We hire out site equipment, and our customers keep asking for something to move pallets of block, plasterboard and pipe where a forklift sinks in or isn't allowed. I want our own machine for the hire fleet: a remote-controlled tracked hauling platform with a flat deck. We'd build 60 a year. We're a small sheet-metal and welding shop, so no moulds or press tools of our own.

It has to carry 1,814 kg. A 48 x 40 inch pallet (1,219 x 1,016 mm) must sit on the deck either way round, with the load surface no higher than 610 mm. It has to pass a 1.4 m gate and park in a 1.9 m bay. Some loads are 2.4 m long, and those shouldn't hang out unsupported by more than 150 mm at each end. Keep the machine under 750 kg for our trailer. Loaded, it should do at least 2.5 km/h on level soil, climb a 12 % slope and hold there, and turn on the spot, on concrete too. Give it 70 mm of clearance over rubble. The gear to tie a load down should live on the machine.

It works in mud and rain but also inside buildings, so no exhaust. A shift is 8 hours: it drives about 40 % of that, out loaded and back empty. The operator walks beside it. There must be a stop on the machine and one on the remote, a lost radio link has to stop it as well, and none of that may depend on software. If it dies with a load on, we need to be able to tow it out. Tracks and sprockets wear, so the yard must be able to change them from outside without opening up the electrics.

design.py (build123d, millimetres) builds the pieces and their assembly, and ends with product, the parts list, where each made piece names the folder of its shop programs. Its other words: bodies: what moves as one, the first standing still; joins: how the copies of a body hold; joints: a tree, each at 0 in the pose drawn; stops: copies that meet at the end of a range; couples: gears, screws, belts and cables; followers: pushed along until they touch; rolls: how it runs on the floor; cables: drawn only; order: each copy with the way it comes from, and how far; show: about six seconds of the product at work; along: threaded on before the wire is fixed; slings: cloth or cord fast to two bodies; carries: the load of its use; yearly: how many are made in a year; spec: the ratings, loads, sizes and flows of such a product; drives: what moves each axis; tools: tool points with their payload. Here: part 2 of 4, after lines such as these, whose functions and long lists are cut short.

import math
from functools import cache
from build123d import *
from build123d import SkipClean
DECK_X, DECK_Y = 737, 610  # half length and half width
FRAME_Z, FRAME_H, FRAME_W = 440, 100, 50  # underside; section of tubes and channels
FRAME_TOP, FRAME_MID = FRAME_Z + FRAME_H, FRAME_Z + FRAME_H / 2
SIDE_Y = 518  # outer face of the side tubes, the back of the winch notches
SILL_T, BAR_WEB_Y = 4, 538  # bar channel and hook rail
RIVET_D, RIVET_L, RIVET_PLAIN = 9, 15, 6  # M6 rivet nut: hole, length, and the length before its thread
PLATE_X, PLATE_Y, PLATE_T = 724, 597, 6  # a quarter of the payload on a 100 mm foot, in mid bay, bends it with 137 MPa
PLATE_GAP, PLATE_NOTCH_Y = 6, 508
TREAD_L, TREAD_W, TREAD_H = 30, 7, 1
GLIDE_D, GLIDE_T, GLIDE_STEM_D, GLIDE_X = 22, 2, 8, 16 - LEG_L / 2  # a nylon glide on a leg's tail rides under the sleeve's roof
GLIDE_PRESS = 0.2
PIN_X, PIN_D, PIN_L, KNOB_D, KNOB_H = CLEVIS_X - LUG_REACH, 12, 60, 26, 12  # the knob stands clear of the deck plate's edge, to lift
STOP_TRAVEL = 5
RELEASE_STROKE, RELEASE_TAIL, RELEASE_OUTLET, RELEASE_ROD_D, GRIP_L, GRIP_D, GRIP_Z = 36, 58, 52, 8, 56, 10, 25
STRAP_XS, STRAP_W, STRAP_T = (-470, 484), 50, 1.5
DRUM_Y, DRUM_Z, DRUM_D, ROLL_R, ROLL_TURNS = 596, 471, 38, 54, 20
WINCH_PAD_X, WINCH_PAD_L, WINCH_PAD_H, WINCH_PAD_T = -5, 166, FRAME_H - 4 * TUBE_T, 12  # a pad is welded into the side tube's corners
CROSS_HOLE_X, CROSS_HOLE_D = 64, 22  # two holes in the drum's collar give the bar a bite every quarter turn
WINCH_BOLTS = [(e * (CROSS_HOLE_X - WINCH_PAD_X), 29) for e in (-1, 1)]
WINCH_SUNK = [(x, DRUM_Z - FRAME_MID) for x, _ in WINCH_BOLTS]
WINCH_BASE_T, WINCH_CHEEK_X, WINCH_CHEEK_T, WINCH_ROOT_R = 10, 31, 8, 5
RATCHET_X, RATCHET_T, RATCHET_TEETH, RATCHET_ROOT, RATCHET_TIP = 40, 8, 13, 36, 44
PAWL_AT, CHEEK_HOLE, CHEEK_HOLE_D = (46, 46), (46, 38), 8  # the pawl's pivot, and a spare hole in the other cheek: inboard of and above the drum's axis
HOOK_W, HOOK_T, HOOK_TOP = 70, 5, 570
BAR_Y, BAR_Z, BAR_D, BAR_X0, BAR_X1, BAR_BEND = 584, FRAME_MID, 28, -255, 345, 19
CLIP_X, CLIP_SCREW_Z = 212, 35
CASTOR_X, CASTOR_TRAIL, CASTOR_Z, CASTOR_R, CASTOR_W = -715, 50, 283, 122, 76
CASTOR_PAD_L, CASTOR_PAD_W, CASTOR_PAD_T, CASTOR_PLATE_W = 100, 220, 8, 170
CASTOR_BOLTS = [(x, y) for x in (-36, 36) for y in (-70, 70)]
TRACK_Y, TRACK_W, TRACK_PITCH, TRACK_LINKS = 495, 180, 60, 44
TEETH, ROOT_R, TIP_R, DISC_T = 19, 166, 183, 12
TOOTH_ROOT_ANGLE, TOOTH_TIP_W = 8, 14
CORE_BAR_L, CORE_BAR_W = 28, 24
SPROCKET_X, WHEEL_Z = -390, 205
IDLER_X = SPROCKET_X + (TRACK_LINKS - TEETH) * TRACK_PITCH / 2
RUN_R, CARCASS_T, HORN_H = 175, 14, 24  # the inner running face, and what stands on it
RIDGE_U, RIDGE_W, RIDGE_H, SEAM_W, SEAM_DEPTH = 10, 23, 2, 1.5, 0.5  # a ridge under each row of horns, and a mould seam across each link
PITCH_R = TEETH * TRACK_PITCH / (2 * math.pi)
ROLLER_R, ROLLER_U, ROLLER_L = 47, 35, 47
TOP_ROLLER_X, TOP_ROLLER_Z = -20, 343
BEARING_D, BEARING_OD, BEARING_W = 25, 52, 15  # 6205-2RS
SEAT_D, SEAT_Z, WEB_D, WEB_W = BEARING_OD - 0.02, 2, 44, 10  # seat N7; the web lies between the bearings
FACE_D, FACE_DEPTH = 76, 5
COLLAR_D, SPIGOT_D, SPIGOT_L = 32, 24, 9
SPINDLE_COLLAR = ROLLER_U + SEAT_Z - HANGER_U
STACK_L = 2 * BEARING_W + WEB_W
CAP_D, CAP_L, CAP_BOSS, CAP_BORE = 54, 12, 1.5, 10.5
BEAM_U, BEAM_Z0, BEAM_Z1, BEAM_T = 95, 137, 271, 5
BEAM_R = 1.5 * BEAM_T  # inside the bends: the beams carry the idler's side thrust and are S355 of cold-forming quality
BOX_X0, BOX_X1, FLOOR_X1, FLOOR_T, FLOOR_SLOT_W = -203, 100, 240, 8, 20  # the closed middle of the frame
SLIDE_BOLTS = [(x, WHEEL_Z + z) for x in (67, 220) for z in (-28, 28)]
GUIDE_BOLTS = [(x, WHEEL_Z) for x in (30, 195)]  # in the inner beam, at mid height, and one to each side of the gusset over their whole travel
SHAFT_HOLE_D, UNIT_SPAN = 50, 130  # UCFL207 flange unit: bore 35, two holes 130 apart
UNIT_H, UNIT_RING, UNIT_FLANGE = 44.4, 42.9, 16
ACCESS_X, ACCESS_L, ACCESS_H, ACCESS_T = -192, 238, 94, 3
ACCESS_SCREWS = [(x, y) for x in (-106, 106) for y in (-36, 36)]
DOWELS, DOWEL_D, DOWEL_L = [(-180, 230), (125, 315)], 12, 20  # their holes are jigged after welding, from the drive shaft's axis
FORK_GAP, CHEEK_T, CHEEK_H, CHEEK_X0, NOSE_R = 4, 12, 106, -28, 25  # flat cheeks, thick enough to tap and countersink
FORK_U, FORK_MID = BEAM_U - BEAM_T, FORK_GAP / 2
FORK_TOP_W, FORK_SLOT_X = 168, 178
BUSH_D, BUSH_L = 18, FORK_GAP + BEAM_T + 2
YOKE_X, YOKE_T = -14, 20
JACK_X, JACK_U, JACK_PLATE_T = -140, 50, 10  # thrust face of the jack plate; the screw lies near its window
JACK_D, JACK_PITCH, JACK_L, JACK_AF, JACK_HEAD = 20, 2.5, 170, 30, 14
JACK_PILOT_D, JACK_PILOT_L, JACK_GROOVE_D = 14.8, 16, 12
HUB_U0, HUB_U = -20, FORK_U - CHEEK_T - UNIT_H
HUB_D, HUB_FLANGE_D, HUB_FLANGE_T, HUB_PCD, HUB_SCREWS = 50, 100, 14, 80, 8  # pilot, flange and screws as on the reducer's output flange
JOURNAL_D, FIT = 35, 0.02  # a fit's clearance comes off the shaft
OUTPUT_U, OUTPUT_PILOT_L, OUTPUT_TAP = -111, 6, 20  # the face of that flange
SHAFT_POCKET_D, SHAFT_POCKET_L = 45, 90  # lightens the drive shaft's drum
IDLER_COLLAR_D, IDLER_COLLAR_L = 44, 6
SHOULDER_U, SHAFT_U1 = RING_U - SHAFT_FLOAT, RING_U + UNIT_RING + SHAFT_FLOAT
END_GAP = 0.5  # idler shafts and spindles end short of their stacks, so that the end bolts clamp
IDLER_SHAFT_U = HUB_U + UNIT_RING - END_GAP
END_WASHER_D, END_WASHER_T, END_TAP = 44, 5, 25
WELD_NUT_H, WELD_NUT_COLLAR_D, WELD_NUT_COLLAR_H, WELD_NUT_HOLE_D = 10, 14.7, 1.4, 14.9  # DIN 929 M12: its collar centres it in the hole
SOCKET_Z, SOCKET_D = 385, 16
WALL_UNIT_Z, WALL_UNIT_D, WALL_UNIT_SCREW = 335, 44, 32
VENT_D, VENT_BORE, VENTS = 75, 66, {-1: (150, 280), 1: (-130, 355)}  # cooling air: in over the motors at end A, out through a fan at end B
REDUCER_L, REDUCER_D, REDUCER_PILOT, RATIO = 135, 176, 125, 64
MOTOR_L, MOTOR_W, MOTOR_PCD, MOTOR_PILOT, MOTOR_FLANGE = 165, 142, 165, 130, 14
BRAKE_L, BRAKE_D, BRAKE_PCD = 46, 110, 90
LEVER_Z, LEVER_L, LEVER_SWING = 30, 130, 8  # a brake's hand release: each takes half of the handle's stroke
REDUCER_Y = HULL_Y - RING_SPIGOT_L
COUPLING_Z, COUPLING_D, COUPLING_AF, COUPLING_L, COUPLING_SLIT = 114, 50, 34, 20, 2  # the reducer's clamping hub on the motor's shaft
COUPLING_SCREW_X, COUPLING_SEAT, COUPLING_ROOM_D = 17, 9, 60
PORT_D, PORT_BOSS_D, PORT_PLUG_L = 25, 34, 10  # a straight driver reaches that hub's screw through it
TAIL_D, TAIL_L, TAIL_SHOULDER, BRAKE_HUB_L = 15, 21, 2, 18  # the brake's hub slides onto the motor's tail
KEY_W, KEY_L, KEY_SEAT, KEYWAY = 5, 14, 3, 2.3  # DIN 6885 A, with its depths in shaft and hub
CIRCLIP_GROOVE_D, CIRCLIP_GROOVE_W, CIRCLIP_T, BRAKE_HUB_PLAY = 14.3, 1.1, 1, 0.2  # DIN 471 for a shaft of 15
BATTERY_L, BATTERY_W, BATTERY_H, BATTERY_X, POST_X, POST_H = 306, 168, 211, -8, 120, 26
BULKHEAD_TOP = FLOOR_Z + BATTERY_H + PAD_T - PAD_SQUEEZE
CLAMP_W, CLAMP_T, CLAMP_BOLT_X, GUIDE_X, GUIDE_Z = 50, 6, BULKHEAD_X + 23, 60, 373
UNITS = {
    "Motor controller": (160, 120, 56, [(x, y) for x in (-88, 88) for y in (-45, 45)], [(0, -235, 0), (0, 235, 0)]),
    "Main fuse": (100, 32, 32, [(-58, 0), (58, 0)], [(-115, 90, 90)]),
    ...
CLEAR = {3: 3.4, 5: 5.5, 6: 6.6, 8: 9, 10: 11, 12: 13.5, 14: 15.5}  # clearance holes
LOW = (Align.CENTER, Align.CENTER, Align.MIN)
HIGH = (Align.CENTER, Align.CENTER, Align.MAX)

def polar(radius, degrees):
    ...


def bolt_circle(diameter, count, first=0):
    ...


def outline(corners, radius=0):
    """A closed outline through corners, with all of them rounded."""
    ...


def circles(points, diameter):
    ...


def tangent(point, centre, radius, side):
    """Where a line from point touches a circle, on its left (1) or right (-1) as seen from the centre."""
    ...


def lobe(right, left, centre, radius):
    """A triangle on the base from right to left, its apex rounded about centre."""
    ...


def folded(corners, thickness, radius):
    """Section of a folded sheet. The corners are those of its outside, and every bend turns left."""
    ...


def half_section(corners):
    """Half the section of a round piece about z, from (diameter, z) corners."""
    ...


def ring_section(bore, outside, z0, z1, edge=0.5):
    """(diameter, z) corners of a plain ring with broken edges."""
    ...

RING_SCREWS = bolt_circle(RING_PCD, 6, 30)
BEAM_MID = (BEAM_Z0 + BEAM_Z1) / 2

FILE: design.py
@cache
def make_jack_plate():
    with BuildPart() as part:
        with BuildSketch() as sketch:
            with Locations((0, BEAM_MID + (FLOOR_T - BEAM_T) / 2 - WHEEL_Z)):
                Rectangle(2 * (BEAM_U - BEAM_T), BEAM_Z1 - BEAM_Z0 - BEAM_T - FLOOR_T)
            chamfer(sketch.vertices(), BEAM_R + 3)
            add(circles([(JACK_U, 0)], JACK_PILOT_D + 0.6), mode=Mode.SUBTRACT)
        extrude(amount=JACK_PLATE_T / 2, both=True)
    return part.part


@cache
def make_access_plate():
    with BuildPart() as part:
        with BuildSketch():
            RectangleRounded(ACCESS_L, ACCESS_H, 8)
            add(circles(ACCESS_SCREWS, CLEAR[5]), mode=Mode.SUBTRACT)
        extrude(amount=ACCESS_T / 2, both=True)
    return part.part


CHEEK_BOLTS = [(x - IDLER_X, z - WHEEL_Z) for x, z in SLIDE_BOLTS + GUIDE_BOLTS]
UNIT_BOLTS = [(-UNIT_SPAN / 2, 0), (UNIT_SPAN / 2, 0)]
SINK_D = 30.8  # ISO 10642 M14


@cache
def make_fork_cheek():
    """Its origin is the idler's axis, on the outer face. It is tapped for both kinds of bolt, and fits either side."""
    tail = CHEEK_X0 - IDLER_X
    with BuildPart() as part:
        with BuildSketch():
            Rectangle(-tail, CHEEK_H, align=(Align.MAX, Align.CENTER))
            add(lobe((0, -CHEEK_H / 2), (0, CHEEK_H / 2), UNIT_BOLTS[1], NOSE_R))
            Circle(SHAFT_HOLE_D / 2, mode=Mode.SUBTRACT)
            add(circles(CHEEK_BOLTS, 12), mode=Mode.SUBTRACT)
        extrude(amount=-CHEEK_T)
        with Locations(*UNIT_BOLTS):
            CounterSinkHole(CLEAR[14] / 2, SINK_D / 2, counter_sink_angle=90)
    return part.part


@cache
def make_fork_top():
    half = FORK_TOP_W / 2
    with BuildPart() as part:
        with BuildSketch():
            add(outline([(CHEEK_X0, -half), (IDLER_X, -half), (IDLER_X, half), (CHEEK_X0, half)], 3))
            with Locations((IDLER_X, 0)):
                RectangleRounded(2 * (IDLER_X - FORK_SLOT_X), 44, 6, mode=Mode.SUBTRACT)
        extrude(amount=BEAM_T / 2, both=True)
    return part.part


YOKE_HOLE = (JACK_U - FORK_MID, 0)


@cache
def make_yoke():
    with BuildPart() as part:
        with BuildSketch():
            RectangleRounded(2 * (FORK_U - CHEEK_T) - FORK_GAP, CHEEK_H - 36, 2)
            add(circles([YOKE_HOLE], JACK_D), mode=Mode.SUBTRACT)
        extrude(amount=YOKE_T / 2, both=True)
    return part.part


JACK_GROOVE_Z = -JACK_PLATE_T - 0.7
JACK_NECK_D, JACK_NECK_L = 16, 6


@cache
def make_jack_screw():
    """Turns in place against the jack plate, and drives the yoke along its M20 thread."""
    with BuildPart() as part:
        with BuildSketch():
            RegularPolygon(JACK_AF / 2, 6, major_radius=False)
        extrude(amount=JACK_HEAD)
        revolve(half_section([(0, -JACK_PILOT_L), (JACK_PILOT_D - 2, -JACK_PILOT_L), (JACK_PILOT_D, 1 - JACK_PILOT_L),
                              (JACK_PILOT_D, JACK_GROOVE_Z - 1.5), (JACK_GROOVE_D, JACK_GROOVE_Z - 1.5), (JACK_GROOVE_D, JACK_GROOVE_Z),  # DIN 6799 12
                              (JACK_PILOT_D, JACK_GROOVE_Z), (JACK_PILOT_D, JACK_HEAD), (JACK_NECK_D, JACK_HEAD), (JACK_NECK_D, JACK_HEAD + JACK_NECK_L),
                              (JACK_D, JACK_HEAD + JACK_NECK_L), (JACK_D, JACK_L - 2), (JACK_D - 4, JACK_L), (0, JACK_L)]), Axis.Z)
    return part.part


# ================================================================ Wheels, shafts and rollers

HUB_HOLES = bolt_circle(HUB_PCD, HUB_SCREWS, 180 / HUB_SCREWS)


@cache
def make_toothed_wheel():
    """Sprocket and idler alike: its teeth enter the pockets between the track's core bars. A gullet is 32 wide at the root, for a bar of 28."""
    with BuildSketch() as tooth:
        add(outline([(0, 0), polar(ROOT_R, -TOOTH_ROOT_ANGLE / 2), (TIP_R, -TOOTH_TIP_W / 2), (TIP_R, TOOTH_TIP_W / 2), polar(ROOT_R, TOOTH_ROOT_ANGLE / 2)]))
        fillet(tooth.vertices().group_by(Axis.X)[-1], 5)
    with BuildPart() as part:
        with BuildSketch() as disc:
            Circle(ROOT_R)
            with PolarLocations(0, TEETH):
                add(tooth.sketch)
            fillet(disc.vertices().filter_by(lambda v: math.hypot(v.X, v.Y) < ROOT_R + 1), 1.5)
            Circle((HUB_D + 0.6) / 2, mode=Mode.SUBTRACT)
            add(circles(HUB_HOLES, CLEAR[10]), mode=Mode.SUBTRACT)
        extrude(amount=DISC_T / 2, both=True)
    return part.part


@cache
def make_idler_hub():
    z0, z1, bore = DISC_T / 2, DISC_T / 2 + HUB_FLANGE_T, JOURNAL_D
    with BuildPart() as part:
        revolve(half_section([(bore + 2, HUB_U0), (HUB_D - 2, HUB_U0), (HUB_D, HUB_U0 + 1), (HUB_D, z0), (HUB_FLANGE_D - 1, z0), (HUB_FLANGE_D, z0 + 0.5),
                              (HUB_FLANGE_D, z1 - 0.5), (HUB_FLANGE_D - 1, z1), (HUB_D, z1), (HUB_D, HUB_U - 1), (HUB_D - 2, HUB_U),
                              (bore + 2, HUB_U), (bore, HUB_U - 1), (bore, HUB_U0 + 1)]), Axis.Z)
        with Locations(*HUB_HOLES):
            Hole(5)
    return part.part


def tapped_end(z, way):
    """(diameter, z) corners of the M10 hole in a shaft's end, from its mouth to the drill's point."""
    return [(10, z), (10, z - way * END_TAP), (8.5, z - way * END_TAP), (8.5, z - way * (END_TAP + 6)), (0, z - way * (END_TAP + 7.5))]


@cache
def make_drive_shaft():
    """A drum on the pilot of the reducer's output flange, with a journal for the outboard bearing. Eight long screws clamp sprocket and drum to the flange:
    at 40 kN each and a friction of 0.15 they hold 1,900 N m, against the motor's peak of 1,094."""
    seat, floor, recess, journal = -DISC_T / 2, OUTPUT_U + SHAFT_POCKET_L, OUTPUT_U + OUTPUT_PILOT_L + 2, JOURNAL_D - FIT
    with BuildPart() as part:
        revolve(half_section([(0, floor), (SHAFT_POCKET_D, floor), (SHAFT_POCKET_D, recess), (HUB_D, recess), (HUB_D, OUTPUT_U + 1),
                              (HUB_D + 2, OUTPUT_U), (HUB_FLANGE_D - 2, OUTPUT_U), (HUB_FLANGE_D, OUTPUT_U + 1),
                              (HUB_FLANGE_D, seat - 1), (HUB_FLANGE_D - 2, seat), (HUB_D, seat), (HUB_D, SHOULDER_U - 1), (HUB_D - 2, SHOULDER_U),
                              (journal, SHOULDER_U), (journal, SHAFT_U1 - 1), (journal - 2, SHAFT_U1), *tapped_end(SHAFT_U1, 1)]), Axis.Z)
        with Locations(*HUB_HOLES):
            Hole(CLEAR[10] / 2)
    return part.part


IDLER_COLLAR_U = HUB_U0 - IDLER_COLLAR_L


@cache
def make_idler_shaft():
    """The end bolt clamps the hub and the outer bearing to its collar. The inner bearing finds its place on the plain tail."""
    d, u, tail = JOURNAL_D - FIT, IDLER_SHAFT_U, FORK_GAP - IDLER_SHAFT_U
    with BuildPart() as part:
        revolve(half_section([(0, tail), (d - 2, tail), (d, tail + 1), (d, IDLER_COLLAR_U), (IDLER_COLLAR_D, IDLER_COLLAR_U), (IDLER_COLLAR_D, HUB_U0),
                              (d, HUB_U0), (d, u - 1), (d - 2, u), *tapped_end(u, 1)]), Axis.Z)
    return part.part


GUIDE_BUSH = (12.5, BUSH_D, 0, BUSH_L)
END_WASHER = (CLEAR[10], END_WASHER_D, 0, END_WASHER_T)
BEARING_SPACER = (BEARING_D + 0.5, COLLAR_D, 0, WEB_W)


@cache
def make_guide_bush():
    with BuildPart() as part:
        revolve(half_section(ring_section(*GUIDE_BUSH)), Axis.Z)
    return part.part


@cache
def make_end_washer():
    with BuildPart() as part:
        revolve(half_section(ring_section(*END_WASHER)), Axis.Z)
    return part.part


@cache
def make_bearing_spacer():
    with BuildPart() as part:
        revolve(half_section(ring_section(*BEARING_SPACER)), Axis.Z)
    return part.part


ROLLER_EDGE = 3
WEB_Z = SEAT_Z + BEARING_W


@cache
def make_roller():
    """z = 0 is its inner face. A bearing is pressed in from each end, against the web."""
    floor = ROLLER_L - FACE_DEPTH
    with BuildPart() as part:
        revolve(half_section([(SEAT_D + 2, 0), (2 * ROLLER_R, 0), (2 * ROLLER_R, ROLLER_L), (FACE_D + 2, ROLLER_L), (FACE_D, ROLLER_L - 1), (FACE_D, floor),
                              (SEAT_D + 1, floor), (SEAT_D, floor - 0.5), (SEAT_D, WEB_Z + WEB_W), (WEB_D, WEB_Z + WEB_W), (WEB_D, WEB_Z),
                              (SEAT_D, WEB_Z), (SEAT_D, 1)]), Axis.Z)
        fillet(part.edges().filter_by(GeomType.CIRCLE).group_by(SortBy.RADIUS)[-1], ROLLER_EDGE)
    return part.part


SPINDLE_L = SPINDLE_COLLAR + STACK_L - END_GAP


@cache
def make_roller_spindle():
    """z = 0 bears on the hanger. A roller's share of the laden machine at 2 g, with all of it on one row, bends the journal with 158 MPa."""
    d = BEARING_D - FIT / 2
    with BuildPart() as part:
        revolve(half_section([(0, -SPIGOT_L), (SPIGOT_D - 2, -SPIGOT_L), (SPIGOT_D, 1 - SPIGOT_L), (SPIGOT_D, 0), (COLLAR_D, 0), (COLLAR_D, SPINDLE_COLLAR),
                              (d, SPINDLE_COLLAR), (d, SPINDLE_L - 1), (d - 2, SPINDLE_L), *tapped_end(SPINDLE_L, 1)]), Axis.Z)
    return part.part


@cache
def make_roller_cap():
    """Its boss clamps the inner rings; its rim shields the outer seal."""
    with BuildPart() as part:
        revolve(half_section([(CAP_BORE, 0), (COLLAR_D, 0), (COLLAR_D, CAP_BOSS), (CAP_D, CAP_BOSS), (CAP_D, CAP_L - 1), (CAP_D - 2, CAP_L),
                              (CAP_BORE, CAP_L)]), Axis.Z)
    return part.part


# ================================================================ Bought: track, bearings and drive

def track_loop(offset):
    """The line that lies offset outside the track's running face, from the sprocket's front over the top roller and round the idler."""
    sprocket, top, idler = Vector(SPROCKET_X, WHEEL_Z), Vector(TOP_ROLLER_X, TOP_ROLLER_Z), Vector(IDLER_X, WHEEL_Z)
    lean = lambda way, step: math.degrees(math.atan2(way.Y, way.X) + math.acos(step / way.length))
    rise, fall = lean(top - sprocket, RUN_R - ROLLER_R), lean(idler - top, ROLLER_R - RUN_R)
    wraps = [(sprocket, RUN_R, 180, rise), (top, ROLLER_R, rise, fall), (idler, RUN_R, fall, -90), (sprocket, RUN_R, -90, -180)]
    with BuildLine():
        arcs = [ThreePointArc(*[centre + Vector(polar(radius + offset, angle)) for angle in (a, (a + b) / 2, b)]) for centre, radius, a, b in wraps]
        runs = [Line(a @ 1, b @ 0) for a, b in zip(arcs, arcs[1:])]
    return [e.edge() for e in (arcs[0], runs[0], arcs[1], runs[1], arcs[2], runs[2], arcs[3])]


def track_places(phase):
    """A place on the running face for each link: x along the track, z outward."""
    cord = track_loop(PITCH_R - RUN_R)
    pitch, places = sum(e.length for e in cord) / TRACK_LINKS, []
    for k in range(TRACK_LINKS):
        run = (k + phase) * pitch
        for edge in cord:
            if run <= edge.length:
                break
            run -= edge.length
        point, way = edge @ (run / edge.length), edge % (run / edge.length)
        plane = Plane((point.X, 0, point.Y), (way.X, 0, way.Y), (-way.Y, 0, way.X))
        places.append(Location(plane.offset(RUN_R - PITCH_R)))
    return places


@cache
def make_track():
    half, lug_top = TRACK_W / 2, WHEEL_Z - RUN_R
    band = lambda inner, outer: Plane.XZ * Face(Wire(track_loop(outer)), [Wire(track_loop(inner))])
    with BuildPart() as lug:
        with BuildSketch(Plane.XY.offset(CARCASS_T - 5)):
            add(outline([(-8, 11), (26, 11), (32, 42), (20, half), (-20, half), (-24, 52)]))
        with BuildSketch(Plane.XY.offset(lug_top)):
            add(outline([(2, 17), (16, 17), (20, 42), (11, half - 13), (-11, half - 13), (-14, 54)]))
        loft(ruled=True)
    with BuildPart() as horn:
        with BuildSketch(Plane.XY.offset(2)):
            Rectangle(36, 20)
        with BuildSketch(Plane.XY.offset(-HORN_H)):
            Rectangle(17, 12)
        loft()
    pockets, bars = track_places(0), track_places(0.5)
    with BuildPart() as part:
        extrude(band(0, CARCASS_T), half, both=True)
        with Locations(*pockets):
            Box(SEAM_W, TRACK_W, 2 * SEAM_DEPTH, mode=Mode.SUBTRACT)
        for s in (-1, 1):
            extrude(Pos(0, s * RIDGE_U) * band(-RIDGE_H, 1), RIDGE_W, dir=(0, s, 0))
        with Locations(*bars):
            add(lug.part)
        with Locations(*[place * Rot(0, 0, 180) for place in pockets]):
            add(lug.part)
        with Locations(*[place * Pos(0, s * 20) for place in bars for s in (-1, 1)]):
            add(horn.part)
        with Locations(*pockets):
            Box(TRACK_PITCH - CORE_BAR_L, DISC_T + 5, 2 * CARCASS_T + 2, mode=Mode.SUBTRACT)
        with Locations(*[place * Pos(0, 0, ROOT_R + 0.2 - RUN_R) for place in bars]):  # the steel core bars, which the teeth drive, keep their length on the wraps
            Box(CORE_BAR_L, CORE_BAR_W, PITCH_R - ROOT_R, align=LOW)
        split(bisect_by=Plane.XY)  # the lugs are flattened where they meet the ground
    return part.part


UNIT_RING_SECTION = [(JOURNAL_D, UNIT_H - UNIT_RING), (47, UNIT_H - UNIT_RING), (47, 13), (58, 13), (58, 25), (47, 25), (47, UNIT_H), (JOURNAL_D, UNIT_H)]


@cache
def make_flange_housing():
    with BuildPart() as part:
        with BuildSketch():
            for (x, y), side in zip(UNIT_BOLTS, (1, -1)):
                add(lobe((0, side * 44), (0, -side * 44), (x, y), 15.5))
            add(circles(UNIT_BOLTS, 16), mode=Mode.SUBTRACT)
        extrude(amount=UNIT_FLANGE)
        Cylinder(45, 34, align=LOW)
        revolve(half_section([(0, 0), (66, 0), (66, 9), (47.1, 9), (47.1, 12.95), (58.1, 12.95), (58.1, 25.05), (47.1, 25.05), (47.1, 29), (66, 29),
                              (66, 34), (0, 34)]), Axis.Z, mode=Mode.SUBTRACT)
    return part.part


SET_SCREW_D, SET_SCREW_L = 8, 8
SET_SCREWS = [Rot(0, 0, angle) * Pos((JOURNAL_D - FIT) / 2, 0, UNIT_H - 6.5) * Rot(0, 90, 0) for angle in (30, 150)]


@cache
def make_flange_insert():
    with BuildPart() as part:
        revolve(half_section(UNIT_RING_SECTION), Axis.Z)
        with Locations(*SET_SCREWS):
            Cylinder(SET_SCREW_D / 2, 2 * SET_SCREW_L, mode=Mode.SUBTRACT)
    return part.part


@cache
def make_flange_screw():
    """z = 0 is its point, on the shaft."""
    with BuildPart() as part:
        revolve(half_section([(0, 0), (5, 0), (SET_SCREW_D, 1.5), (SET_SCREW_D, SET_SCREW_L), (0, SET_SCREW_L)]), Axis.Z)
        extrude(Pos(0, 0, SET_SCREW_L) * hexagon(4), -3, mode=Mode.SUBTRACT)
    return part.part


@cache
def make_bearing_inner():
    with BuildPart() as part:
        revolve(half_section([(BEARING_D, 0), (33.6, 0), (33.6, BEARING_W), (BEARING_D, BEARING_W)]), Axis.Z)
    return part.part


@cache
def make_bearing_outer():
    with BuildPart() as part:
        revolve(half_section([(33.7, 0), (BEARING_OD, 0), (BEARING_OD, BEARING_W), (33.7, BEARING_W)]), Axis.Z)
    return part.part

# Reducer, motor and brake: z = 0 is each one's mounting face, and z runs into the hull.
MOTOR_SCREWS, BRAKE_SCREWS = bolt_circle(MOTOR_PCD, 4, 45), bolt_circle(BRAKE_PCD, 3, 30)
NOSE_L, MOTOR_SHAFT_D, MOTOR_SHAFT_L = 18, 22, 40
OUTPUT_Z = REDUCER_Y - TRACK_Y - OUTPUT_U
COUPLING_Z0, COUPLING_Z1 = COUPLING_Z - COUPLING_L / 2, COUPLING_Z + COUPLING_L / 2
COUPLING_SCREW = Plane(origin=(COUPLING_SCREW_X, COUPLING_SEAT, COUPLING_Z), x_dir=(1, 0, 0), z_dir=(0, 1, 0))  # under its head
PORT = COUPLING_SCREW.offset(MOTOR_W / 2 - COUPLING_SEAT)  # on the +y side, which is up in the hull
KEY_FLOOR = Plane(origin=(0, TAIL_D / 2 - KEY_SEAT, MOTOR_L + TAIL_SHOULDER + BRAKE_HUB_L / 2), x_dir=(0, 0, 1), z_dir=(0, 1, 0))
CIRCLIP_Z = MOTOR_L + TAIL_SHOULDER + BRAKE_HUB_L + BRAKE_HUB_PLAY


@cache
def make_reducer_case():
    with BuildPart() as part:
        revolve(half_section([(0, -NOSE_L), (REDUCER_PILOT - 2, -NOSE_L), (REDUCER_PILOT, 1 - NOSE_L), (REDUCER_PILOT, 0), (REDUCER_D, 0), (REDUCER_D, 80),
                              (MOTOR_W - 6, 92), (MOTOR_W - 6, REDUCER_L), (0, REDUCER_L)]), Axis.Z)
        with BuildSketch(Plane.XY.offset(REDUCER_L)):
            RectangleRounded(MOTOR_W, MOTOR_W, 14)
        extrude(amount=-18)
        extrude(PORT * circles([(0, 0)], PORT_BOSS_D), -MOTOR_W / 4)
        revolve(half_section([(0, -NOSE_L), (HUB_FLANGE_D + 0.1, -NOSE_L), (HUB_FLANGE_D + 0.1, 29.95), (110.1, 29.95), (110.1, 75.05), (40.1, 75.05),
                              (40.1, 79.95), (56.1, 79.95), (56.1, 95.05), (40.1, 95.05), (40.1, 100), (COUPLING_ROOM_D, 100), (COUPLING_ROOM_D, REDUCER_L - 6),
                              (MOTOR_PILOT, REDUCER_L - 6), (MOTOR_PILOT, REDUCER_L), (0, REDUCER_L)]), Axis.Z, mode=Mode.SUBTRACT)
        extrude(PORT * circles([(0, 0)], PORT_D), -MOTOR_W / 2, mode=Mode.SUBTRACT)
        extrude(circles(RING_SCREWS, 10), 22, mode=Mode.SUBTRACT)
        extrude(Pos(0, 0, REDUCER_L) * circles(MOTOR_SCREWS, 10), -18, mode=Mode.SUBTRACT)
    return part.part


@cache
def make_reducer_output():
    """The planet carrier, which ends in a closed flange with a pilot. Its bearings and its seal are left out"""
    pilot, tip = HUB_D - FIT, OUTPUT_Z - OUTPUT_PILOT_L
    with BuildPart() as part:
        revolve(half_section([(0, tip), (pilot - 2, tip), (pilot, tip + 1), (pilot, OUTPUT_Z), (HUB_FLANGE_D, OUTPUT_Z), (HUB_FLANGE_D, 30), (110, 30), (110, 75),
                              (21, 75), (21, 55), (0, 55)]), Axis.Z)
        extrude(Pos(0, 0, OUTPUT_Z) * circles(HUB_HOLES, 10), OUTPUT_TAP, mode=Mode.SUBTRACT)
    return part.part


@cache
def make_reducer_input():
    """The sun pinion with its clamping hub: a collar that is slit on one side and cut free behind, which one screw draws shut."""
    floor = REDUCER_L - MOTOR_SHAFT_L - 1
    with BuildPart() as part:
        with BuildSketch(Plane.XY.offset(COUPLING_Z0)):
            Circle(COUPLING_D / 2)
            Rectangle(COUPLING_D, COUPLING_AF, mode=Mode.INTERSECT)
        extrude(amount=COUPLING_L)
        revolve(half_section([(0, 56), (20, 56), (20, 76), (40, 76), (40, 80), (56, 80), (56, 95), (40, 95), (40, COUPLING_Z0), (0, COUPLING_Z0)]), Axis.Z)
        revolve(half_section([(0, floor), (MOTOR_SHAFT_D, floor), (MOTOR_SHAFT_D, COUPLING_Z1 - 1), (MOTOR_SHAFT_D + 2, COUPLING_Z1), (0, COUPLING_Z1)]),
                Axis.Z, mode=Mode.SUBTRACT)
        with Locations((0, 0, COUPLING_Z0)):
            Box(COUPLING_D, COUPLING_SLIT, COUPLING_L, align=(Align.MIN, Align.CENTER, Align.MIN), mode=Mode.SUBTRACT)
        with Locations((-MOTOR_SHAFT_D / 4, 0, COUPLING_Z0)):
            Box(COUPLING_D, COUPLING_D, COUPLING_SLIT, align=(Align.MIN, Align.CENTER, Align.MAX), mode=Mode.SUBTRACT)
        for diameter, depth in ((11, COUPLING_AF / 2), (CLEAR[6], -COUPLING_SEAT), (6, -COUPLING_AF)):
            extrude(COUPLING_SCREW * circles([(0, 0)], diameter), depth, mode=Mode.SUBTRACT)
    return part.part


@cache
def make_reducer_plug():
    """Shuts the port over the clamping hub's screw. z = 0 bears on the boss."""
    with BuildPart() as part:
        Cylinder(PORT_D / 2, PORT_PLUG_L, align=HIGH)
        Cylinder(15, 4, align=LOW)
        extrude(Pos(0, 0, 4) * hexagon(8), -6, mode=Mode.SUBTRACT)
    return part.part


MOTOR_PLUGS = {"phases": (70, 15), "sensors": (110, 7)}  # z along the motor, radius


@cache
def make_motor_stator():
    """Its plugs stand on the +y side, which is up in the hull."""
    with BuildPart() as part:
        with BuildSketch():
            RectangleRounded(MOTOR_W, MOTOR_W, 14)
            add(circles(MOTOR_SCREWS, CLEAR[10]), mode=Mode.SUBTRACT)
        extrude(amount=MOTOR_FLANGE)
        Cylinder((MOTOR_PILOT - FIT) / 2, 5, align=HIGH)
        with BuildSketch(Plane.XY.offset(MOTOR_FLANGE)) as frame:
            Rectangle(MOTOR_W - 4, MOTOR_W - 4)
            chamfer(frame.vertices(), 39)
        extrude(amount=MOTOR_L - MOTOR_FLANGE)
        for z, radius in MOTOR_PLUGS.values():
            extrude(Plane.XZ * circles([(0, z)], 2 * radius), -(MOTOR_W / 2 + 18))
        revolve(half_section([(0, -5), (25.1, -5), (25.1, 24.95), (66, 24.95), (66, 140.05), (25.1, 140.05), (25.1, MOTOR_L), (0, MOTOR_L)]), Axis.Z, mode=Mode.SUBTRACT)
        extrude(Pos(0, 0, MOTOR_L) * circles(BRAKE_SCREWS, 6), -14, mode=Mode.SUBTRACT)
    return part.part


@cache
def make_motor_rotor():
    """A plain shaft for the reducer's clamping hub, and a tail with a keyseat and a circlip's groove for the brake's hub."""
    shaft, tail, shoulder = MOTOR_SHAFT_D - FIT, TAIL_D - FIT, MOTOR_L + TAIL_SHOULDER
    end, groove = shoulder + TAIL_L, CIRCLIP_Z + CIRCLIP_T
    with BuildPart() as part:
        revolve(half_section([(0, -MOTOR_SHAFT_L), (shaft - 1, -MOTOR_SHAFT_L), (shaft, 0.5 - MOTOR_SHAFT_L), (shaft, -6), (25, -6), (25, 25), (65, 25), (65, 140),
                              (25, 140), (25, shoulder), (tail, shoulder), (tail, groove - CIRCLIP_GROOVE_W), (CIRCLIP_GROOVE_D, groove - CIRCLIP_GROOVE_W),
                              (CIRCLIP_GROOVE_D, groove), (tail, groove), (tail, end - 0.5), (tail - 1, end), (0, end)]), Axis.Z)
        with BuildSketch(KEY_FLOOR):
            SlotOverall(KEY_L, KEY_W)
        extrude(amount=KEY_W, mode=Mode.SUBTRACT)
    return part.part


@cache
def make_brake_key():
    with BuildPart() as part:
        with BuildSketch():
            SlotOverall(KEY_L - FIT, KEY_W - FIT)
        extrude(amount=KEY_W)
    return part.part


@cache
def make_brake_circlip():
    """As it sits in its groove. Its taper is left out"""
    eyes = [(side * 2.6, CIRCLIP_GROOVE_D / 2 + 1.4) for side in (-1, 1)]
    with BuildPart() as part:
        with BuildSketch():
            Circle(CIRCLIP_GROOVE_D / 2 + 2.2)
            add(circles(eyes, 3.6))
            add(circles(eyes, 1.7), mode=Mode.SUBTRACT)
            Circle(CIRCLIP_GROOVE_D / 2, mode=Mode.SUBTRACT)
            Rectangle(2, TAIL_D, align=(Align.CENTER, Align.MIN), mode=Mode.SUBTRACT)
        extrude(amount=CIRCLIP_T)
    return part.part


BRAKE_PLUG, TRUNNION_D, LEVER_R = (28, 10), 8, BRAKE_D / 2 + 3


@cache
def make_brake_magnet():
    with BuildPart() as part:
        revolve(half_section([(32, 0), (BRAKE_D, 0), (BRAKE_D, BRAKE_L - 8), (BRAKE_D - 4, BRAKE_L - 6), (60, BRAKE_L - 6), (60, BRAKE_L), (32, BRAKE_L),
                              (32, 14.1), (78, 14.1), (78, 5.9), (32, 5.9)]), Axis.Z)
        extrude(Plane.XZ.offset(-42) * circles([BRAKE_PLUG], 12), 42 - BRAKE_D / 2 - 12)
        extrude(Plane.YZ * circles([(0, LEVER_Z)], TRUNNION_D), LEVER_R + 5, both=True)
        for side in (-1, 1):
            extrude(Plane.YZ.offset(side * (LEVER_R + 4.2)) * circles([(0, LEVER_Z)], TRUNNION_D + 4), side * 2)
        extrude(circles([(0, 0)], 32), BRAKE_L, mode=Mode.SUBTRACT)
        with Locations(*BRAKE_SCREWS):
            Hole(CLEAR[6] / 2)
    return part.part


@cache
def make_brake_disc():
    """The friction disc with its keyed hub. The spline on which it floats is left out"""
    z0, z1 = TAIL_SHOULDER, TAIL_SHOULDER + BRAKE_HUB_L
    with BuildPart() as part:
        revolve(half_section([(TAIL_D, z0 + 0.5), (TAIL_D + 1, z0), (30, z0), (30, 6), (76, 6), (76, 14), (30, 14), (30, z1), (TAIL_D, z1)]), Axis.Z)
        Box(KEY_W, TAIL_D / 2 + KEYWAY, z1, align=(Align.CENTER, Align.MIN, Align.MIN), mode=Mode.SUBTRACT)
    return part.part


@cache
def make_brake_lever():
    """The hand release: a stirrup on the magnet's trunnions, which lifts the armature off the disc. The origin is on their axis."""
    with BuildPart() as part:
        with BuildSketch():
            Circle(LEVER_R + 4)
            Circle(LEVER_R, mode=Mode.SUBTRACT)
            split(bisect_by=Plane.XZ, keep=Keep.BOTTOM)
        extrude(amount=6, both=True)
        for side in (-1, 1):
            extrude(Plane.YZ.offset(side * (LEVER_R - 1)) * circles([(0, 0)], 2 * TRUNNION_D), side * 5)
        with BuildSketch():
            with Locations((0, LEVER_R + 1)):
                Rectangle(12, LEVER_L - LEVER_R, align=(Align.CENTER, Align.MIN))
            add(circles([(0, LEVER_L)], 18))
            add(circles([(0, LEVER_L)], 7), mode=Mode.SUBTRACT)
        extrude(amount=4, both=True)
        extrude(Plane.YZ * circles([(0, 0)], TRUNNION_D + 0.2), LEVER_R + 5, both=True, mode=Mode.SUBTRACT)
    return part.part


# ================================================================ Bought: on the deck

@cache
def make_lock_pin():
    """z = 0 is the underside of its knob. The sprung ball near its tip is left out"""
    d = PIN_D - 0.1
    with BuildPart() as part:
        revolve(half_section([(0, -PIN_L), (d - 3, -PIN_L), (d, 3 - PIN_L), (d, 0), (KNOB_D - 6, 0), (KNOB_D - 6, 5), (KNOB_D, 6), (KNOB_D, KNOB_H),
                              (0, KNOB_H)]), Axis.Z)
        fillet(part.edges().sort_by(Axis.Z)[-1], 2)
    return part.part


@cache
def make_leg_glide():
    with BuildPart() as part:
        revolve(half_section([(0, -7), (GLIDE_STEM_D - 1, -7), (GLIDE_STEM_D + GLIDE_PRESS, -5), (GLIDE_STEM_D + GLIDE_PRESS, 0), (GLIDE_D, 0),
                              (GLIDE_D - 3, GLIDE_T), (0, GLIDE_T)]), Axis.Z)
    return part.part


STOP_TAIL = 44


@cache
def make_stop_switch():
    """z = 0 bears on the floor of the bezel."""
    with BuildPart() as part:
        revolve(half_section([(0, -STOP_TAIL), (20, -STOP_TAIL), (20, -14), (22, -14), (22, 0), (42, 0), (42, 3), (29, 3), (29, 12), (14.1, 12), (14.1, 8),
                              (18.1, 8), (18.1, -STOP_TRAVEL + 4), (0, -STOP_TRAVEL + 4)]), Axis.Z)
    return part.part


@cache
def make_stop_mushroom():
    with BuildPart() as part:
        revolve(half_section([(0, 4), (18, 4), (18, 8), (14, 8), (14, 18), (40, 18), (40, 30), (28, 30), (27, 29.4), (0, 29.4)]), Axis.Z)
        fillet(part.edges().filter_by(GeomType.CIRCLE).group_by(SortBy.RADIUS)[-1], 3)
    return part.part


@cache
def make_key_switch():
    """z = 0 bears on the floor of the bezel. A lit ring round the key shows that the machine is on."""
    with BuildPart() as part:
        revolve(half_section([(0, -STOP_TAIL), (20, -STOP_TAIL), (20, -14), (22, -14), (22, 0), (30, 0), (29, 6), (18, 6), (18, 9), (0, 9)]), Axis.Z)
        Box(3, 20, 22, align=LOW)
    return part.part


RELEASE_GUIDE_L, RELEASE_COLLAR_D, RELEASE_COLLAR_L = 4, 14, 5
RELEASE_REST = -RELEASE_GUIDE_L - RELEASE_STROKE - RELEASE_COLLAR_L


@cache
def make_release_base():
    """z = 0 bears on the floor of the bezel. In its tail the wire turns down over a roller, which is left out with the return spring"""
    bore, room = RELEASE_ROD_D + 0.1, RELEASE_COLLAR_D + 0.2
    with BuildPart() as part:
        revolve(half_section([(0, -RELEASE_TAIL), (20, -RELEASE_TAIL), (20, -14), (22, -14), (22, 0), (30, 0), (29, 4), (16, 4), (14, 12), (bore, 12),
                              (bore, -RELEASE_GUIDE_L), (room, -RELEASE_GUIDE_L), (room, RELEASE_REST), (0, RELEASE_REST)]), Axis.Z)
    return part.part


@cache
def make_release_handle():
    """A T-handle on a rod, whose collar ends the stroke both ways. Nothing latches it."""
    collar = RELEASE_REST + RELEASE_COLLAR_L
    with BuildPart() as part:
        extrude(Plane.YZ * circles([(0, GRIP_Z)], GRIP_D), GRIP_L / 2, both=True)
        fillet(part.edges().filter_by(GeomType.CIRCLE), 3)
        revolve(half_section([(0, RELEASE_REST), (RELEASE_COLLAR_D, RELEASE_REST), (RELEASE_COLLAR_D, collar), (RELEASE_ROD_D, collar), (RELEASE_ROD_D, GRIP_Z),
                              (0, GRIP_Z)]), Axis.Z)
    return part.part


# The winch's pieces: the origin is on the drum's axis, in the middle of the strap; +y is inboard.
WINCH_BACK = DRUM_Y - SIDE_Y - WINCH_PAD_T
WINCH_BASE_Z = FRAME_MID - DRUM_Z
PAWL_PIN_D, WINCH_SINK_D = 10, 26.88  # ISO 10642 M12
STRAP_EDGE = (-PLATE_NOTCH_Y - 2, FRAME_TOP + PLATE_T + TREAD_H)  # where the strap comes onto the deck
STRAP_LEAN = (Vector(STRAP_EDGE) - Vector(tangent(STRAP_EDGE, (-DRUM_Y, DRUM_Z), ROLL_R - STRAP_T, 1))).get_angle(Vector(1, 0))


@cache
def make_winch_frame():
    front = WINCH_BACK - WINCH_BASE_T
    with BuildSketch() as cheek:
        add(outline([(front + 1, -24), (front + 1, 55), (38, 55), (30, 27), (0, 25), (0, -24)]))
        fillet(cheek.vertices().filter_by(lambda v: 20 < v.X < 40), 12)
        Circle(26)
        Circle(DRUM_D / 2 + 0.2, mode=Mode.SUBTRACT)
    with BuildPart() as part:
        with BuildSketch(Plane.XZ.offset(-front)):
            with Locations((WINCH_PAD_X, WINCH_BASE_Z)):
                RectangleRounded(WINCH_PAD_L, WINCH_PAD_H - 2, 5)
                add(circles(WINCH_BOLTS, CLEAR[10]), mode=Mode.SUBTRACT)
        extrude(amount=-WINCH_BASE_T)
        with Locations(Plane.XZ.offset(-front)), Locations(*[(WINCH_PAD_X + x, WINCH_BASE_Z + z) for x, z in WINCH_SUNK]):
            CounterSinkHole(CLEAR[12] / 2, WINCH_SINK_D / 2, counter_sink_angle=90)
        for x in (-WINCH_CHEEK_X - WINCH_CHEEK_T, WINCH_CHEEK_X):
            extrude(Plane.YZ.offset(x) * cheek.sketch, WINCH_CHEEK_T, dir=(1, 0, 0))
        fillet(part.edges().filter_by(Axis.Z).filter_by(lambda e: (e @ 0.5 - Vector(-WINCH_CHEEK_X - WINCH_CHEEK_T, front, (e @ 0.5).Z)).length < 0.1), WINCH_ROOT_R)
        extrude(Plane.YZ * circles([CHEEK_HOLE], CHEEK_HOLE_D), WINCH_CHEEK_X + WINCH_CHEEK_T, dir=(-1, 0, 0), mode=Mode.SUBTRACT)
        extrude(Plane.YZ.offset(RATCHET_X - 2) * circles([PAWL_AT], PAWL_PIN_D), RATCHET_T + 2.3)
        extrude(Plane.YZ.offset(RATCHET_X + RATCHET_T + 0.3) * circles([PAWL_AT], 14), 1.5)
    return part.part


# Where the root of the flank that the pawl holds stands, in degrees from inboard, and how far its tip overhangs.
# The tooth's thrust passes 10 mm under the pawl's pivot, so that the strap's pull draws the pawl in.
PAWL_TOOTH, UNDERCUT = 96, 2


@cache
def make_winch_drum():
    cheek, step = WINCH_CHEEK_X + WINCH_CHEEK_T, 360 / RATCHET_TEETH
    teeth = [p for k in range(RATCHET_TEETH) for p in (polar(RATCHET_ROOT, PAWL_TOOTH + k * step), polar(RATCHET_TIP, PAWL_TOOTH + k * step - UNDERCUT))]
    with BuildPart() as part:
        extrude(Plane.YZ.offset(-56) * circles([(0, 0)], DRUM_D), 56 + RATCHET_X)
        extrude(Plane.YZ.offset(-cheek - 0.3) * circles([(0, 0)], 48), -5)  # keeper ring
        extrude(Plane.YZ.offset(RATCHET_X - 0.7) * circles([(0, 0)], 48), 1)
        extrude(Plane.YZ.offset(RATCHET_X) * outline(teeth), RATCHET_T, dir=(1, 0, 0))
        extrude(Plane.YZ.offset(RATCHET_X) * circles([(0, 0)], 50), 44)
        extrude(Plane.YZ * circles([(0, 0)], 29), 90, both=True, mode=Mode.SUBTRACT)
        with Locations((CROSS_HOLE_X, 0)):  # for the winch bar
            for angle in (0, 90):
                Cylinder(CROSS_HOLE_D / 2, 60, rotation=(angle, 0, 0), mode=Mode.SUBTRACT)
        Box(STRAP_W + 0.6, 4, DRUM_D + 2, rotation=(STRAP_LEAN, 0, 0), mode=Mode.SUBTRACT)  # slot for the strap's end
        with Locations((-51, 0)):  # cross pin
            Cylinder(2.5, 46, rotation=(-20, 0, 0))
    return part.part


@cache
def make_winch_pawl():
    y, z = PAWL_AT
    tip = polar(RATCHET_ROOT + 0.4, PAWL_TOOTH - 0.4)
    with BuildPart() as part:
        with BuildSketch(Plane.YZ.offset(RATCHET_X)):
            add(outline([tip, (14, 43.5), (y, z - 7), (y, z + 7), (-2, 53), polar(RATCHET_TIP + 1, PAWL_TOOTH - UNDERCUT - 0.5)]))
            add(circles([PAWL_AT], 18))
            add(circles([PAWL_AT], PAWL_PIN_D + 0.3), mode=Mode.SUBTRACT)
        extrude(amount=RATCHET_T)
    return part.part


def strap_turns():
    """The turns on the drum, as half circles about two centres. The strap's end is tucked into the drum's slot."""
    first = DRUM_D / 2
    grow = (ROLL_R - STRAP_T - first) / ROLL_TURNS
    ends = [(first + k // 2 * grow) * (-1) ** k for k in range(2 * ROLL_TURNS + 1)]
    with BuildSketch() as sketch:
        with BuildLine():
            for out in (0, STRAP_T):
                for a, b in zip(ends, ends[1:]):
                    side = math.copysign(1, a)
                    ThreePointArc((0, a + side * out), (side * (abs(a - b) / 2 + out), (a + b) / 2), (0, b - side * out))
            for z in (ends[0], ends[-1]):
                Line((0, z), (0, z + STRAP_T))
        make_face()
        with Locations((0, first + STRAP_T)):
            Rectangle(STRAP_T, DRUM_D, align=(Align.CENTER, Align.MAX))
    return sketch.sketch


@cache
def make_strap():
    """From its roll on the drum, over the deck, to the loop that is sewn through the hook."""
    roll = Location((-DRUM_Y, DRUM_Z, 0), STRAP_LEAN)
    under, top = [tuple((roll * Pos(0, r)).position)[:2] for r in (ROLL_R - STRAP_T, ROLL_R)]
    edge, deck = STRAP_EDGE
    back, seam, eye = DECK_Y + HOOK_T, DECK_Y - 130, HOOK_TOP - 12
    seam_z = deck + (HOOK_TOP - 6 - deck) * (seam - edge) / (DECK_Y - edge)  # taut, it rises straight to the hook
    turns = roll * strap_turns()
    with BuildPart() as part:
        with BuildSketch(Plane.YZ):
            add(outline([under, STRAP_EDGE, (seam, seam_z), (DECK_Y, eye - STRAP_T), (back + STRAP_T, eye - STRAP_T), (back + STRAP_T, HOOK_TOP + STRAP_T),
                         (DECK_Y, HOOK_TOP + STRAP_T), (seam, seam_z + 2 * STRAP_T), (seam, seam_z + STRAP_T), (edge, deck + STRAP_T), top]))
            add(outline([(seam + 12, seam_z + STRAP_T), (DECK_Y, eye), (back, eye), (back, HOOK_TOP), (DECK_Y, HOOK_TOP)]), mode=Mode.SUBTRACT)
            add(turns)
        extrude(amount=STRAP_W / 2, both=True)
    return part.part


@cache
def make_strap_hook():
    """A flat hook round the lower edge of the hook rail."""
    back, inside, heel = DECK_Y + HOOK_T, DECK_Y - SILL_T - 2 - HOOK_T, FRAME_Z - HOOK_T
    with BuildPart() as part:
        extrude(Plane.YZ * folded([(inside, FRAME_Z + 20), (inside, heel), (back, heel), (back, HOOK_TOP)], HOOK_T, 0.1), HOOK_W / 2, both=True)
        with Locations((0, DECK_Y, HOOK_TOP - 12)):
            Box(STRAP_W + 2, 4 * HOOK_T, 7, align=HIGH, mode=Mode.SUBTRACT)
    return part.part


BAR_TIP_PLANE = Plane((BAR_X0, 0, 0), (0, 1, 0), (-math.cos(math.radians(BAR_BEND)), 0, -math.sin(math.radians(BAR_BEND))))


@cache
def make_bar_handle():
    with BuildPart() as part:
        extrude(Plane.YZ.offset(BAR_X0) * circles([(0, 0)], BAR_D), BAR_X1 - BAR_X0)
        with Locations((BAR_X0, 0)):
            Sphere(BAR_D / 2)
        with Locations(BAR_TIP_PLANE):
            Cone(BAR_D / 2, 11, 30, align=LOW)
    return part.part


@cache
def make_bar_tip():
    with BuildPart() as part:
        revolve(BAR_TIP_PLANE * half_section([(0, 30), (20, 30), (20, 38), (17, 40), (20, 42), (20, 50), (14, 110), (0, 110)]),
                Axis(BAR_TIP_PLANE.origin, BAR_TIP_PLANE.z_dir))
    return part.part


CLIP_BACK, CLIP_BASE_T = BAR_Y - BAR_WEB_Y - SILL_T, 6


@cache
def make_bar_clip():
    """The origin is on the bar's axis; the jaws open toward -y."""
    with BuildPart() as part:
        with BuildSketch(Plane.YZ):
            with Locations((CLIP_BACK - CLIP_BASE_T / 2, 0)):
                Rectangle(CLIP_BASE_T, 2 * CLIP_SCREW_Z + 13)
            with Locations((CLIP_BACK / 2, 0)):
                Rectangle(CLIP_BACK, 24)
            Circle(BAR_D / 2 + 5)
            add(outline([(0, 0), polar(40, 125), (-40, 0), polar(40, -125)]), mode=Mode.SUBTRACT)
            add(circles([polar(BAR_D / 2 + 6.5, 125), polar(BAR_D / 2 + 6.5, -125)], 12))
            Circle(BAR_D / 2 - 0.2, mode=Mode.SUBTRACT)
        extrude(amount=14, both=True)
        extrude(Plane.XZ.offset(-CLIP_BACK) * circles([(0, -CLIP_SCREW_Z), (0, CLIP_SCREW_Z)], CLEAR[6]), CLIP_BASE_T, mode=Mode.SUBTRACT)
    return part.part


# The castor's pieces: the origin is on the swivel axis, on the face that is bolted up.
CASTOR_TOP = FRAME_Z - CASTOR_PAD_T
CASTOR_AXLE = (CASTOR_TRAIL, CASTOR_Z - CASTOR_TOP)
CASTOR_GAP = CASTOR_W + 8


@cache
def make_castor_plate():
    with BuildPart() as part:
        with BuildSketch():
            RectangleRounded(CASTOR_PAD_L, CASTOR_PLATE_W, 8)
            add(circles(CASTOR_BOLTS, CLEAR[8]), mode=Mode.SUBTRACT)
        extrude(amount=-6)
        revolve(half_section([(0, -6), (76, -6), (76, -12), (30, -12), (30, -23), (44, -23), (44, -26), (0, -26)]), Axis.Z)
    return part.part


@cache
def make_castor_fork():
    with BuildPart() as part:
        with Locations((0, 0, -17)):
            Box(84, CASTOR_GAP + 10, 5.9, align=HIGH)
        with Locations((0, 0, -12.1)):
            Cylinder(38, 5, align=HIGH)
        extrude(circles([(0, 0)], 30.1), -30, mode=Mode.SUBTRACT)
        for side in (-1, 1):
            leg = Plane.XZ.offset(side * CASTOR_GAP / 2) * lobe((-42, -20), (42, -20), CASTOR_AXLE, 30)
            extrude(leg, 5, dir=(0, -side, 0))
        extrude(Plane.XZ * circles([CASTOR_AXLE], 20), CASTOR_GAP / 2 + 10, both=True)
    return part.part


@cache
def make_castor_wheel():
    rim, half = 2 * (CASTOR_R - 32), CASTOR_W / 2
    side = [(20.1, CASTOR_GAP / 2 - 0.3), (44, CASTOR_GAP / 2 - 0.3), (50, 12), (rim - 24, 12), (rim - 14, half - 6), (rim, half - 4), (rim + 2, half - 1),
            (rim + 30, half), (2 * CASTOR_R - 14, half - 3), (2 * CASTOR_R - 3, half - 12), (2 * CASTOR_R, 12), (2 * CASTOR_R - 6, 11), (2 * CASTOR_R, 8)]
    with BuildPart() as part:
        revolve(half_section(side + [(d, -z) for d, z in reversed(side)]), Axis.Z)
        for z in (-half, half):  # shoulder tread
            with Locations((0, 0, z)), PolarLocations(CASTOR_R, 24):
                Box(14, 4, 44, mode=Mode.SUBTRACT)
    return part.part


@cache
def make_tow_eye():
    with BuildPart() as part:
        revolve(half_section([(0, -27), (16, -27), (16, 0), (35, 0), (35, 5), (22, 11), (0, 11)]), Axis.Z)
        with Locations((0, 0, 31)):
            Torus(24.5, 7, rotation=(90, 0, 0))
    return part.part


# ================================================================ Bought: electrics

@cache
def make_battery():
    with BuildPart() as part:
        with BuildSketch():
            RectangleRounded(BATTERY_L, BATTERY_W, 8)
        extrude(amount=BATTERY_H)
        extrude(Pos(0, 0, BATTERY_H) * circles([(-POST_X, 0), (POST_X, 0)], 20), POST_H)
        with BuildSketch(Plane.XZ):  # carrying handle
            with Locations((0, BATTERY_H)):
                RectangleRounded(136, 64, 12)
                RectangleRounded(120, 52, 6, mode=Mode.SUBTRACT)
        extrude(amount=11, both=True)
    return part.part


EAR_T, TERMINAL_H = 5, 12
# Studs and keyed sockets on top of each unit: x, y, diameter
TERMINALS = {
    "Motor controller": {"plus": (-55, 35, 16), "minus": (-55, -35, 16), "phases": (0, 0, 30), "sensors": (50, 30, 14), "bus": (50, -30, 14)},
    "Main fuse": {"in": (35, 0, 18), "out": (-35, 0, 18)},
    "Minus busbar": {"battery": (-38, 0, 18), "near": (-13, 0, 16), "far": (13, 0, 16), "small": (38, 0, 14)},
    "Contactor": {"in": (18, 8, 18), "out": (-18, 8, 18), "coil": (-13, -17, 10), "mirror": (0, -17, 10)},
    "Converter": {"plus": (22, 22, 10), "minus": (-22, 22, 10), "out": (0, -22, 12), "key": (22, -6, 10)},
    "Safety relay": {**{name: (18 * (k - 2), -7, 9) for k, name in enumerate(("stop minus", "stop plus", "supply", "radio"))},
                     **{name: (16 * (k - 2), 7, 9) for k, name in enumerate(("button", "first mirror", "second mirror", "coil", "pilot"))}},
    "Receiver": {"data": (0, 18, 12), "stop": (36, 18, 12), "antenna A": (-30, -18, 8), "antenna B": (10, -18, 8)},
}


def panel_unit(name):
    length, width, height, holes, _ = UNITS[name]
    with BuildPart() as part:
        with BuildSketch():
            RectangleRounded(2 * (holes[-1][0] + 7), width, 4)
            add(circles(holes, CLEAR[5]), mode=Mode.SUBTRACT)
        extrude(amount=EAR_T)
        with BuildSketch():
            RectangleRounded(length, width, 4)
        extrude(amount=height)
        for x, y, diameter in TERMINALS[name].values():
            extrude(Pos(0, 0, height) * circles([(x, y)], diameter), TERMINAL_H)
    return part.part


@cache
def make_motor_controller():
    return panel_unit("Motor controller")


@cache
def make_main_fuse():
    return panel_unit("Main fuse")


@cache
def make_minus_busbar():
    return panel_unit("Minus busbar")


@cache
def make_contactor():
    return panel_unit("Contactor")


@cache
def make_converter():
    return panel_unit("Converter")


@cache
def make_safety_relay():
    return panel_unit("Safety relay")


@cache
def make_receiver():
    return panel_unit("Receiver")


WALL_UNIT_DEPTH = 48
# Studs and sockets behind each unit in the end wall: x, y, diameter
STUDS = {
    "Isolator": {"battery": (-12, 0, 16), "switched": (12, 0, 16)},
    "Charge socket": {"plus": (-12, 0, 10), "minus": (12, 0, 10), "pilot": (0, -13, 8)},
    "Auxiliary fuses": {"battery": (12, 9, 8), "charger": (-12, 9, 8), "switched": (12, -9, 8), "converter": (-12, -9, 8)},
}


def wall_unit(name):
    """A flanged body that passes the hull's wall, with its studs behind."""
    with BuildPart() as part:
        with BuildSketch():
            SlotOverall(2 * WALL_UNIT_SCREW + 18, WALL_UNIT_D + 12)
            add(circles([(-WALL_UNIT_SCREW, 0), (WALL_UNIT_SCREW, 0)], CLEAR[5]), mode=Mode.SUBTRACT)
        extrude(amount=EAR_T)
        Cylinder(WALL_UNIT_D / 2, WALL_UNIT_DEPTH - 12, align=HIGH)
        for x, y, diameter in STUDS[name].values():
            extrude(circles([(x, y)], diameter), -WALL_UNIT_DEPTH)
    return part.part


@cache
def make_isolator():
    body = wall_unit("Isolator")
    with BuildPart() as part:
        add(body)
        Cylinder(16, 16, align=LOW)
        Box(10, 50, 34, align=LOW)
    return part.part


@cache
def make_charge_socket():
    body = wall_unit("Charge socket")
    with BuildPart() as part:
        add(body)
        Cylinder(21, 22, align=LOW)
    return part.part


@cache
def make_auxiliary_fuses():
    """Each fuse comes out with its screw cap."""
    body = wall_unit("Auxiliary fuses")
    with BuildPart() as part:
        add(body)
        extrude(circles([(0, -12), (0, 12)], 20), 20)
    return part.part


SOCKET_IN, SOCKET_OUT = 16, 36


@cache
def make_hull_socket():
    """A sealed socket with its plug in."""
    with BuildPart() as part:
        revolve(half_section([(0, -SOCKET_IN), (SOCKET_D, -SOCKET_IN), (SOCKET_D, 0), (24, 0), (24, 4), (18, 4), (18, 8), (22, 8), (22, 22), (14, SOCKET_OUT),
                              (0, SOCKET_OUT)]), Axis.Z)
    return part.part


GLAND_IN, GLAND_OUT, BOWDEN_D, BOWDEN_BEND = 10, 25, 6, 40


@cache
def make_cable_gland():
    with BuildPart() as part:
        revolve(half_section([(0, -GLAND_IN), (SOCKET_D, -GLAND_IN), (SOCKET_D, 0), (19, 0), (19, GLAND_OUT - 5), (12, GLAND_OUT), (0, GLAND_OUT)]), Axis.Z)
        extrude(hexagon(20), 4)
        extrude(Pos(0, 0, 8) * hexagon(20), 10)
        Hole((BOWDEN_D + 0.2) / 2)
    return part.part


ANTENNA_D, ANTENNA_STUD, ANTENNA_LEAD = 26, 14, 15


@cache
def make_antenna():
    """Hangs upright under a corner of the deck, outside the hull and the track; its lead leaves the base at the side."""
    with BuildPart() as part:
        revolve(half_section([(0, -ANTENNA_STUD), (6, -ANTENNA_STUD), (6, 0), (ANTENNA_D, 0), (ANTENNA_D, 22), (14, 30), (11, 90), (0, 90)]), Axis.Z)
    return part.part


@cache
def make_hull_vent():
    """Its louvres slope down and outward; the filter mat behind them is left out"""
    with BuildPart() as part:
        revolve(half_section([(VENT_BORE, -14), (VENT_D, -14), (VENT_D, 0), (VENT_D + 14, 0), (VENT_D + 12, 12), (VENT_BORE, 12)]), Axis.Z)
        for y in range(-24, 25, 12):
            with Locations((0, y, 6)):
                Box(2 * math.sqrt((VENT_D / 2) ** 2 - y ** 2) + 1, 1.2, 10, rotation=(30, 0, 0))
    return part.part


FAN_DEPTH = 40


@cache
def make_hull_fan():
    """A vent with a fan in its throat. The blades are left out"""
    vent = make_hull_vent()
    with BuildPart() as part:
        add(vent)
        revolve(half_section(ring_section(VENT_BORE, VENT_D - 3, -FAN_DEPTH, -10)), Axis.Z)
        with Locations((0, 0, -FAN_DEPTH)):
            Cylinder(14, 22, align=LOW)
            Box(VENT_BORE + 2, 4, 3, align=LOW)
    return part.part


GUIDE_RISE = GUIDE_Z - BULKHEAD_TOP - CLAMP_T


@cache
def make_cable_guide():
    """A ring on a threaded foot, which carries a motor's three cables over the batteries, or the cables from a corner of the deck."""
    with BuildPart() as part:
        revolve(half_section([(0, -CLAMP_T), (6, -CLAMP_T), (6, 0), (14, 0), (14, GUIDE_RISE - 19), (0, GUIDE_RISE - 19)]), Axis.Z)
        with BuildSketch(Plane.YZ):
            with Locations((0, GUIDE_RISE)):
                Circle(22)
                Circle(18, mode=Mode.SUBTRACT)
        extrude(amount=6, both=True)
    return part.part


# ================================================================ Bought: fasteners

def hexagon(across_flats):
    with BuildSketch() as sketch:
        RegularPolygon(across_flats / 2, 6, major_radius=False)
    return sketch.sketch


@cache
def make_hex_bolt(d, length, across_flats, head, flange=0):
    with BuildPart() as part:
        Cylinder(d / 2, length, align=HIGH)
        extrude(hexagon(across_flats), head)
        if flange:
            revolve(half_section([(0, 0), (flange, 0), (flange, 1.5), (across_flats, 3), (0, 3)]), Axis.Z)
    return part.part


@cache
def make_cap_screw(d, length, head_d, key):
    with BuildPart() as part:
        Cylinder(d / 2, length, align=HIGH)
        Cylinder(head_d / 2, d, align=LOW)
        extrude(Pos(0, 0, d) * hexagon(key), -d / 2, mode=Mode.SUBTRACT)
    return part.part


@cache
def make_button_screw(d, length, head_d, head, key):
    with BuildPart() as part:
        Cylinder(d / 2, length, align=HIGH)
        Cylinder(head_d / 2, head, align=LOW)
        fillet(part.edges().sort_by(Axis.Z)[-1], head - 0.5)
        extrude(Pos(0, 0, head) * hexagon(key), -head * 0.6, mode=Mode.SUBTRACT)
    return part.part


@cache
def make_sunk_screw(d, length, head_d, key):
    with BuildPart() as part:
        revolve(half_section([(0, 0), (head_d, 0), (d, (d - head_d) / 2), (d, -length), (0, -length)]), Axis.Z)
        extrude(hexagon(key), -4.5, mode=Mode.SUBTRACT)
    return part.part


@cache
def make_nut(d, across_flats, height):
    with BuildPart() as part:
        extrude(hexagon(across_flats), height)
        Hole(d / 2)
    return part.part


@cache
def make_weld_nut():
    """z = 0 bears on the plate; its three projections are fused."""
    with BuildPart() as part:
        extrude(hexagon(19), WELD_NUT_H)
        Cylinder(WELD_NUT_COLLAR_D / 2, WELD_NUT_COLLAR_H, align=HIGH)
        Hole(6)
    return part.part

@cache
def make_lock_nut(d, across_flats, hexagon_h, height):
    """Its collar holds a nylon ring."""
    with BuildPart() as part:
        extrude(hexagon(across_flats), hexagon_h)
        Cylinder(across_flats / 2 - 0.2, height, align=LOW)
        Hole(d / 2)
    return part.part


@cache
def make_dowel():
    with BuildPart() as part:
        Cylinder(DOWEL_D / 2, DOWEL_L, align=LOW)
        chamfer(part.edges().filter_by(GeomType.CIRCLE), 1.2)
    return part.part


@cache
def make_rivet_nut():
    """z = 0 is the sheet's face. Its flush head and the bulge behind the sheet are left out"""
    with BuildPart() as part:
        revolve(half_section([(7, 0), (RIVET_D, 0), (RIVET_D, -RIVET_L), (6, -RIVET_L), (6, -RIVET_PLAIN), (7, -RIVET_PLAIN)]), Axis.Z)
    return part.part
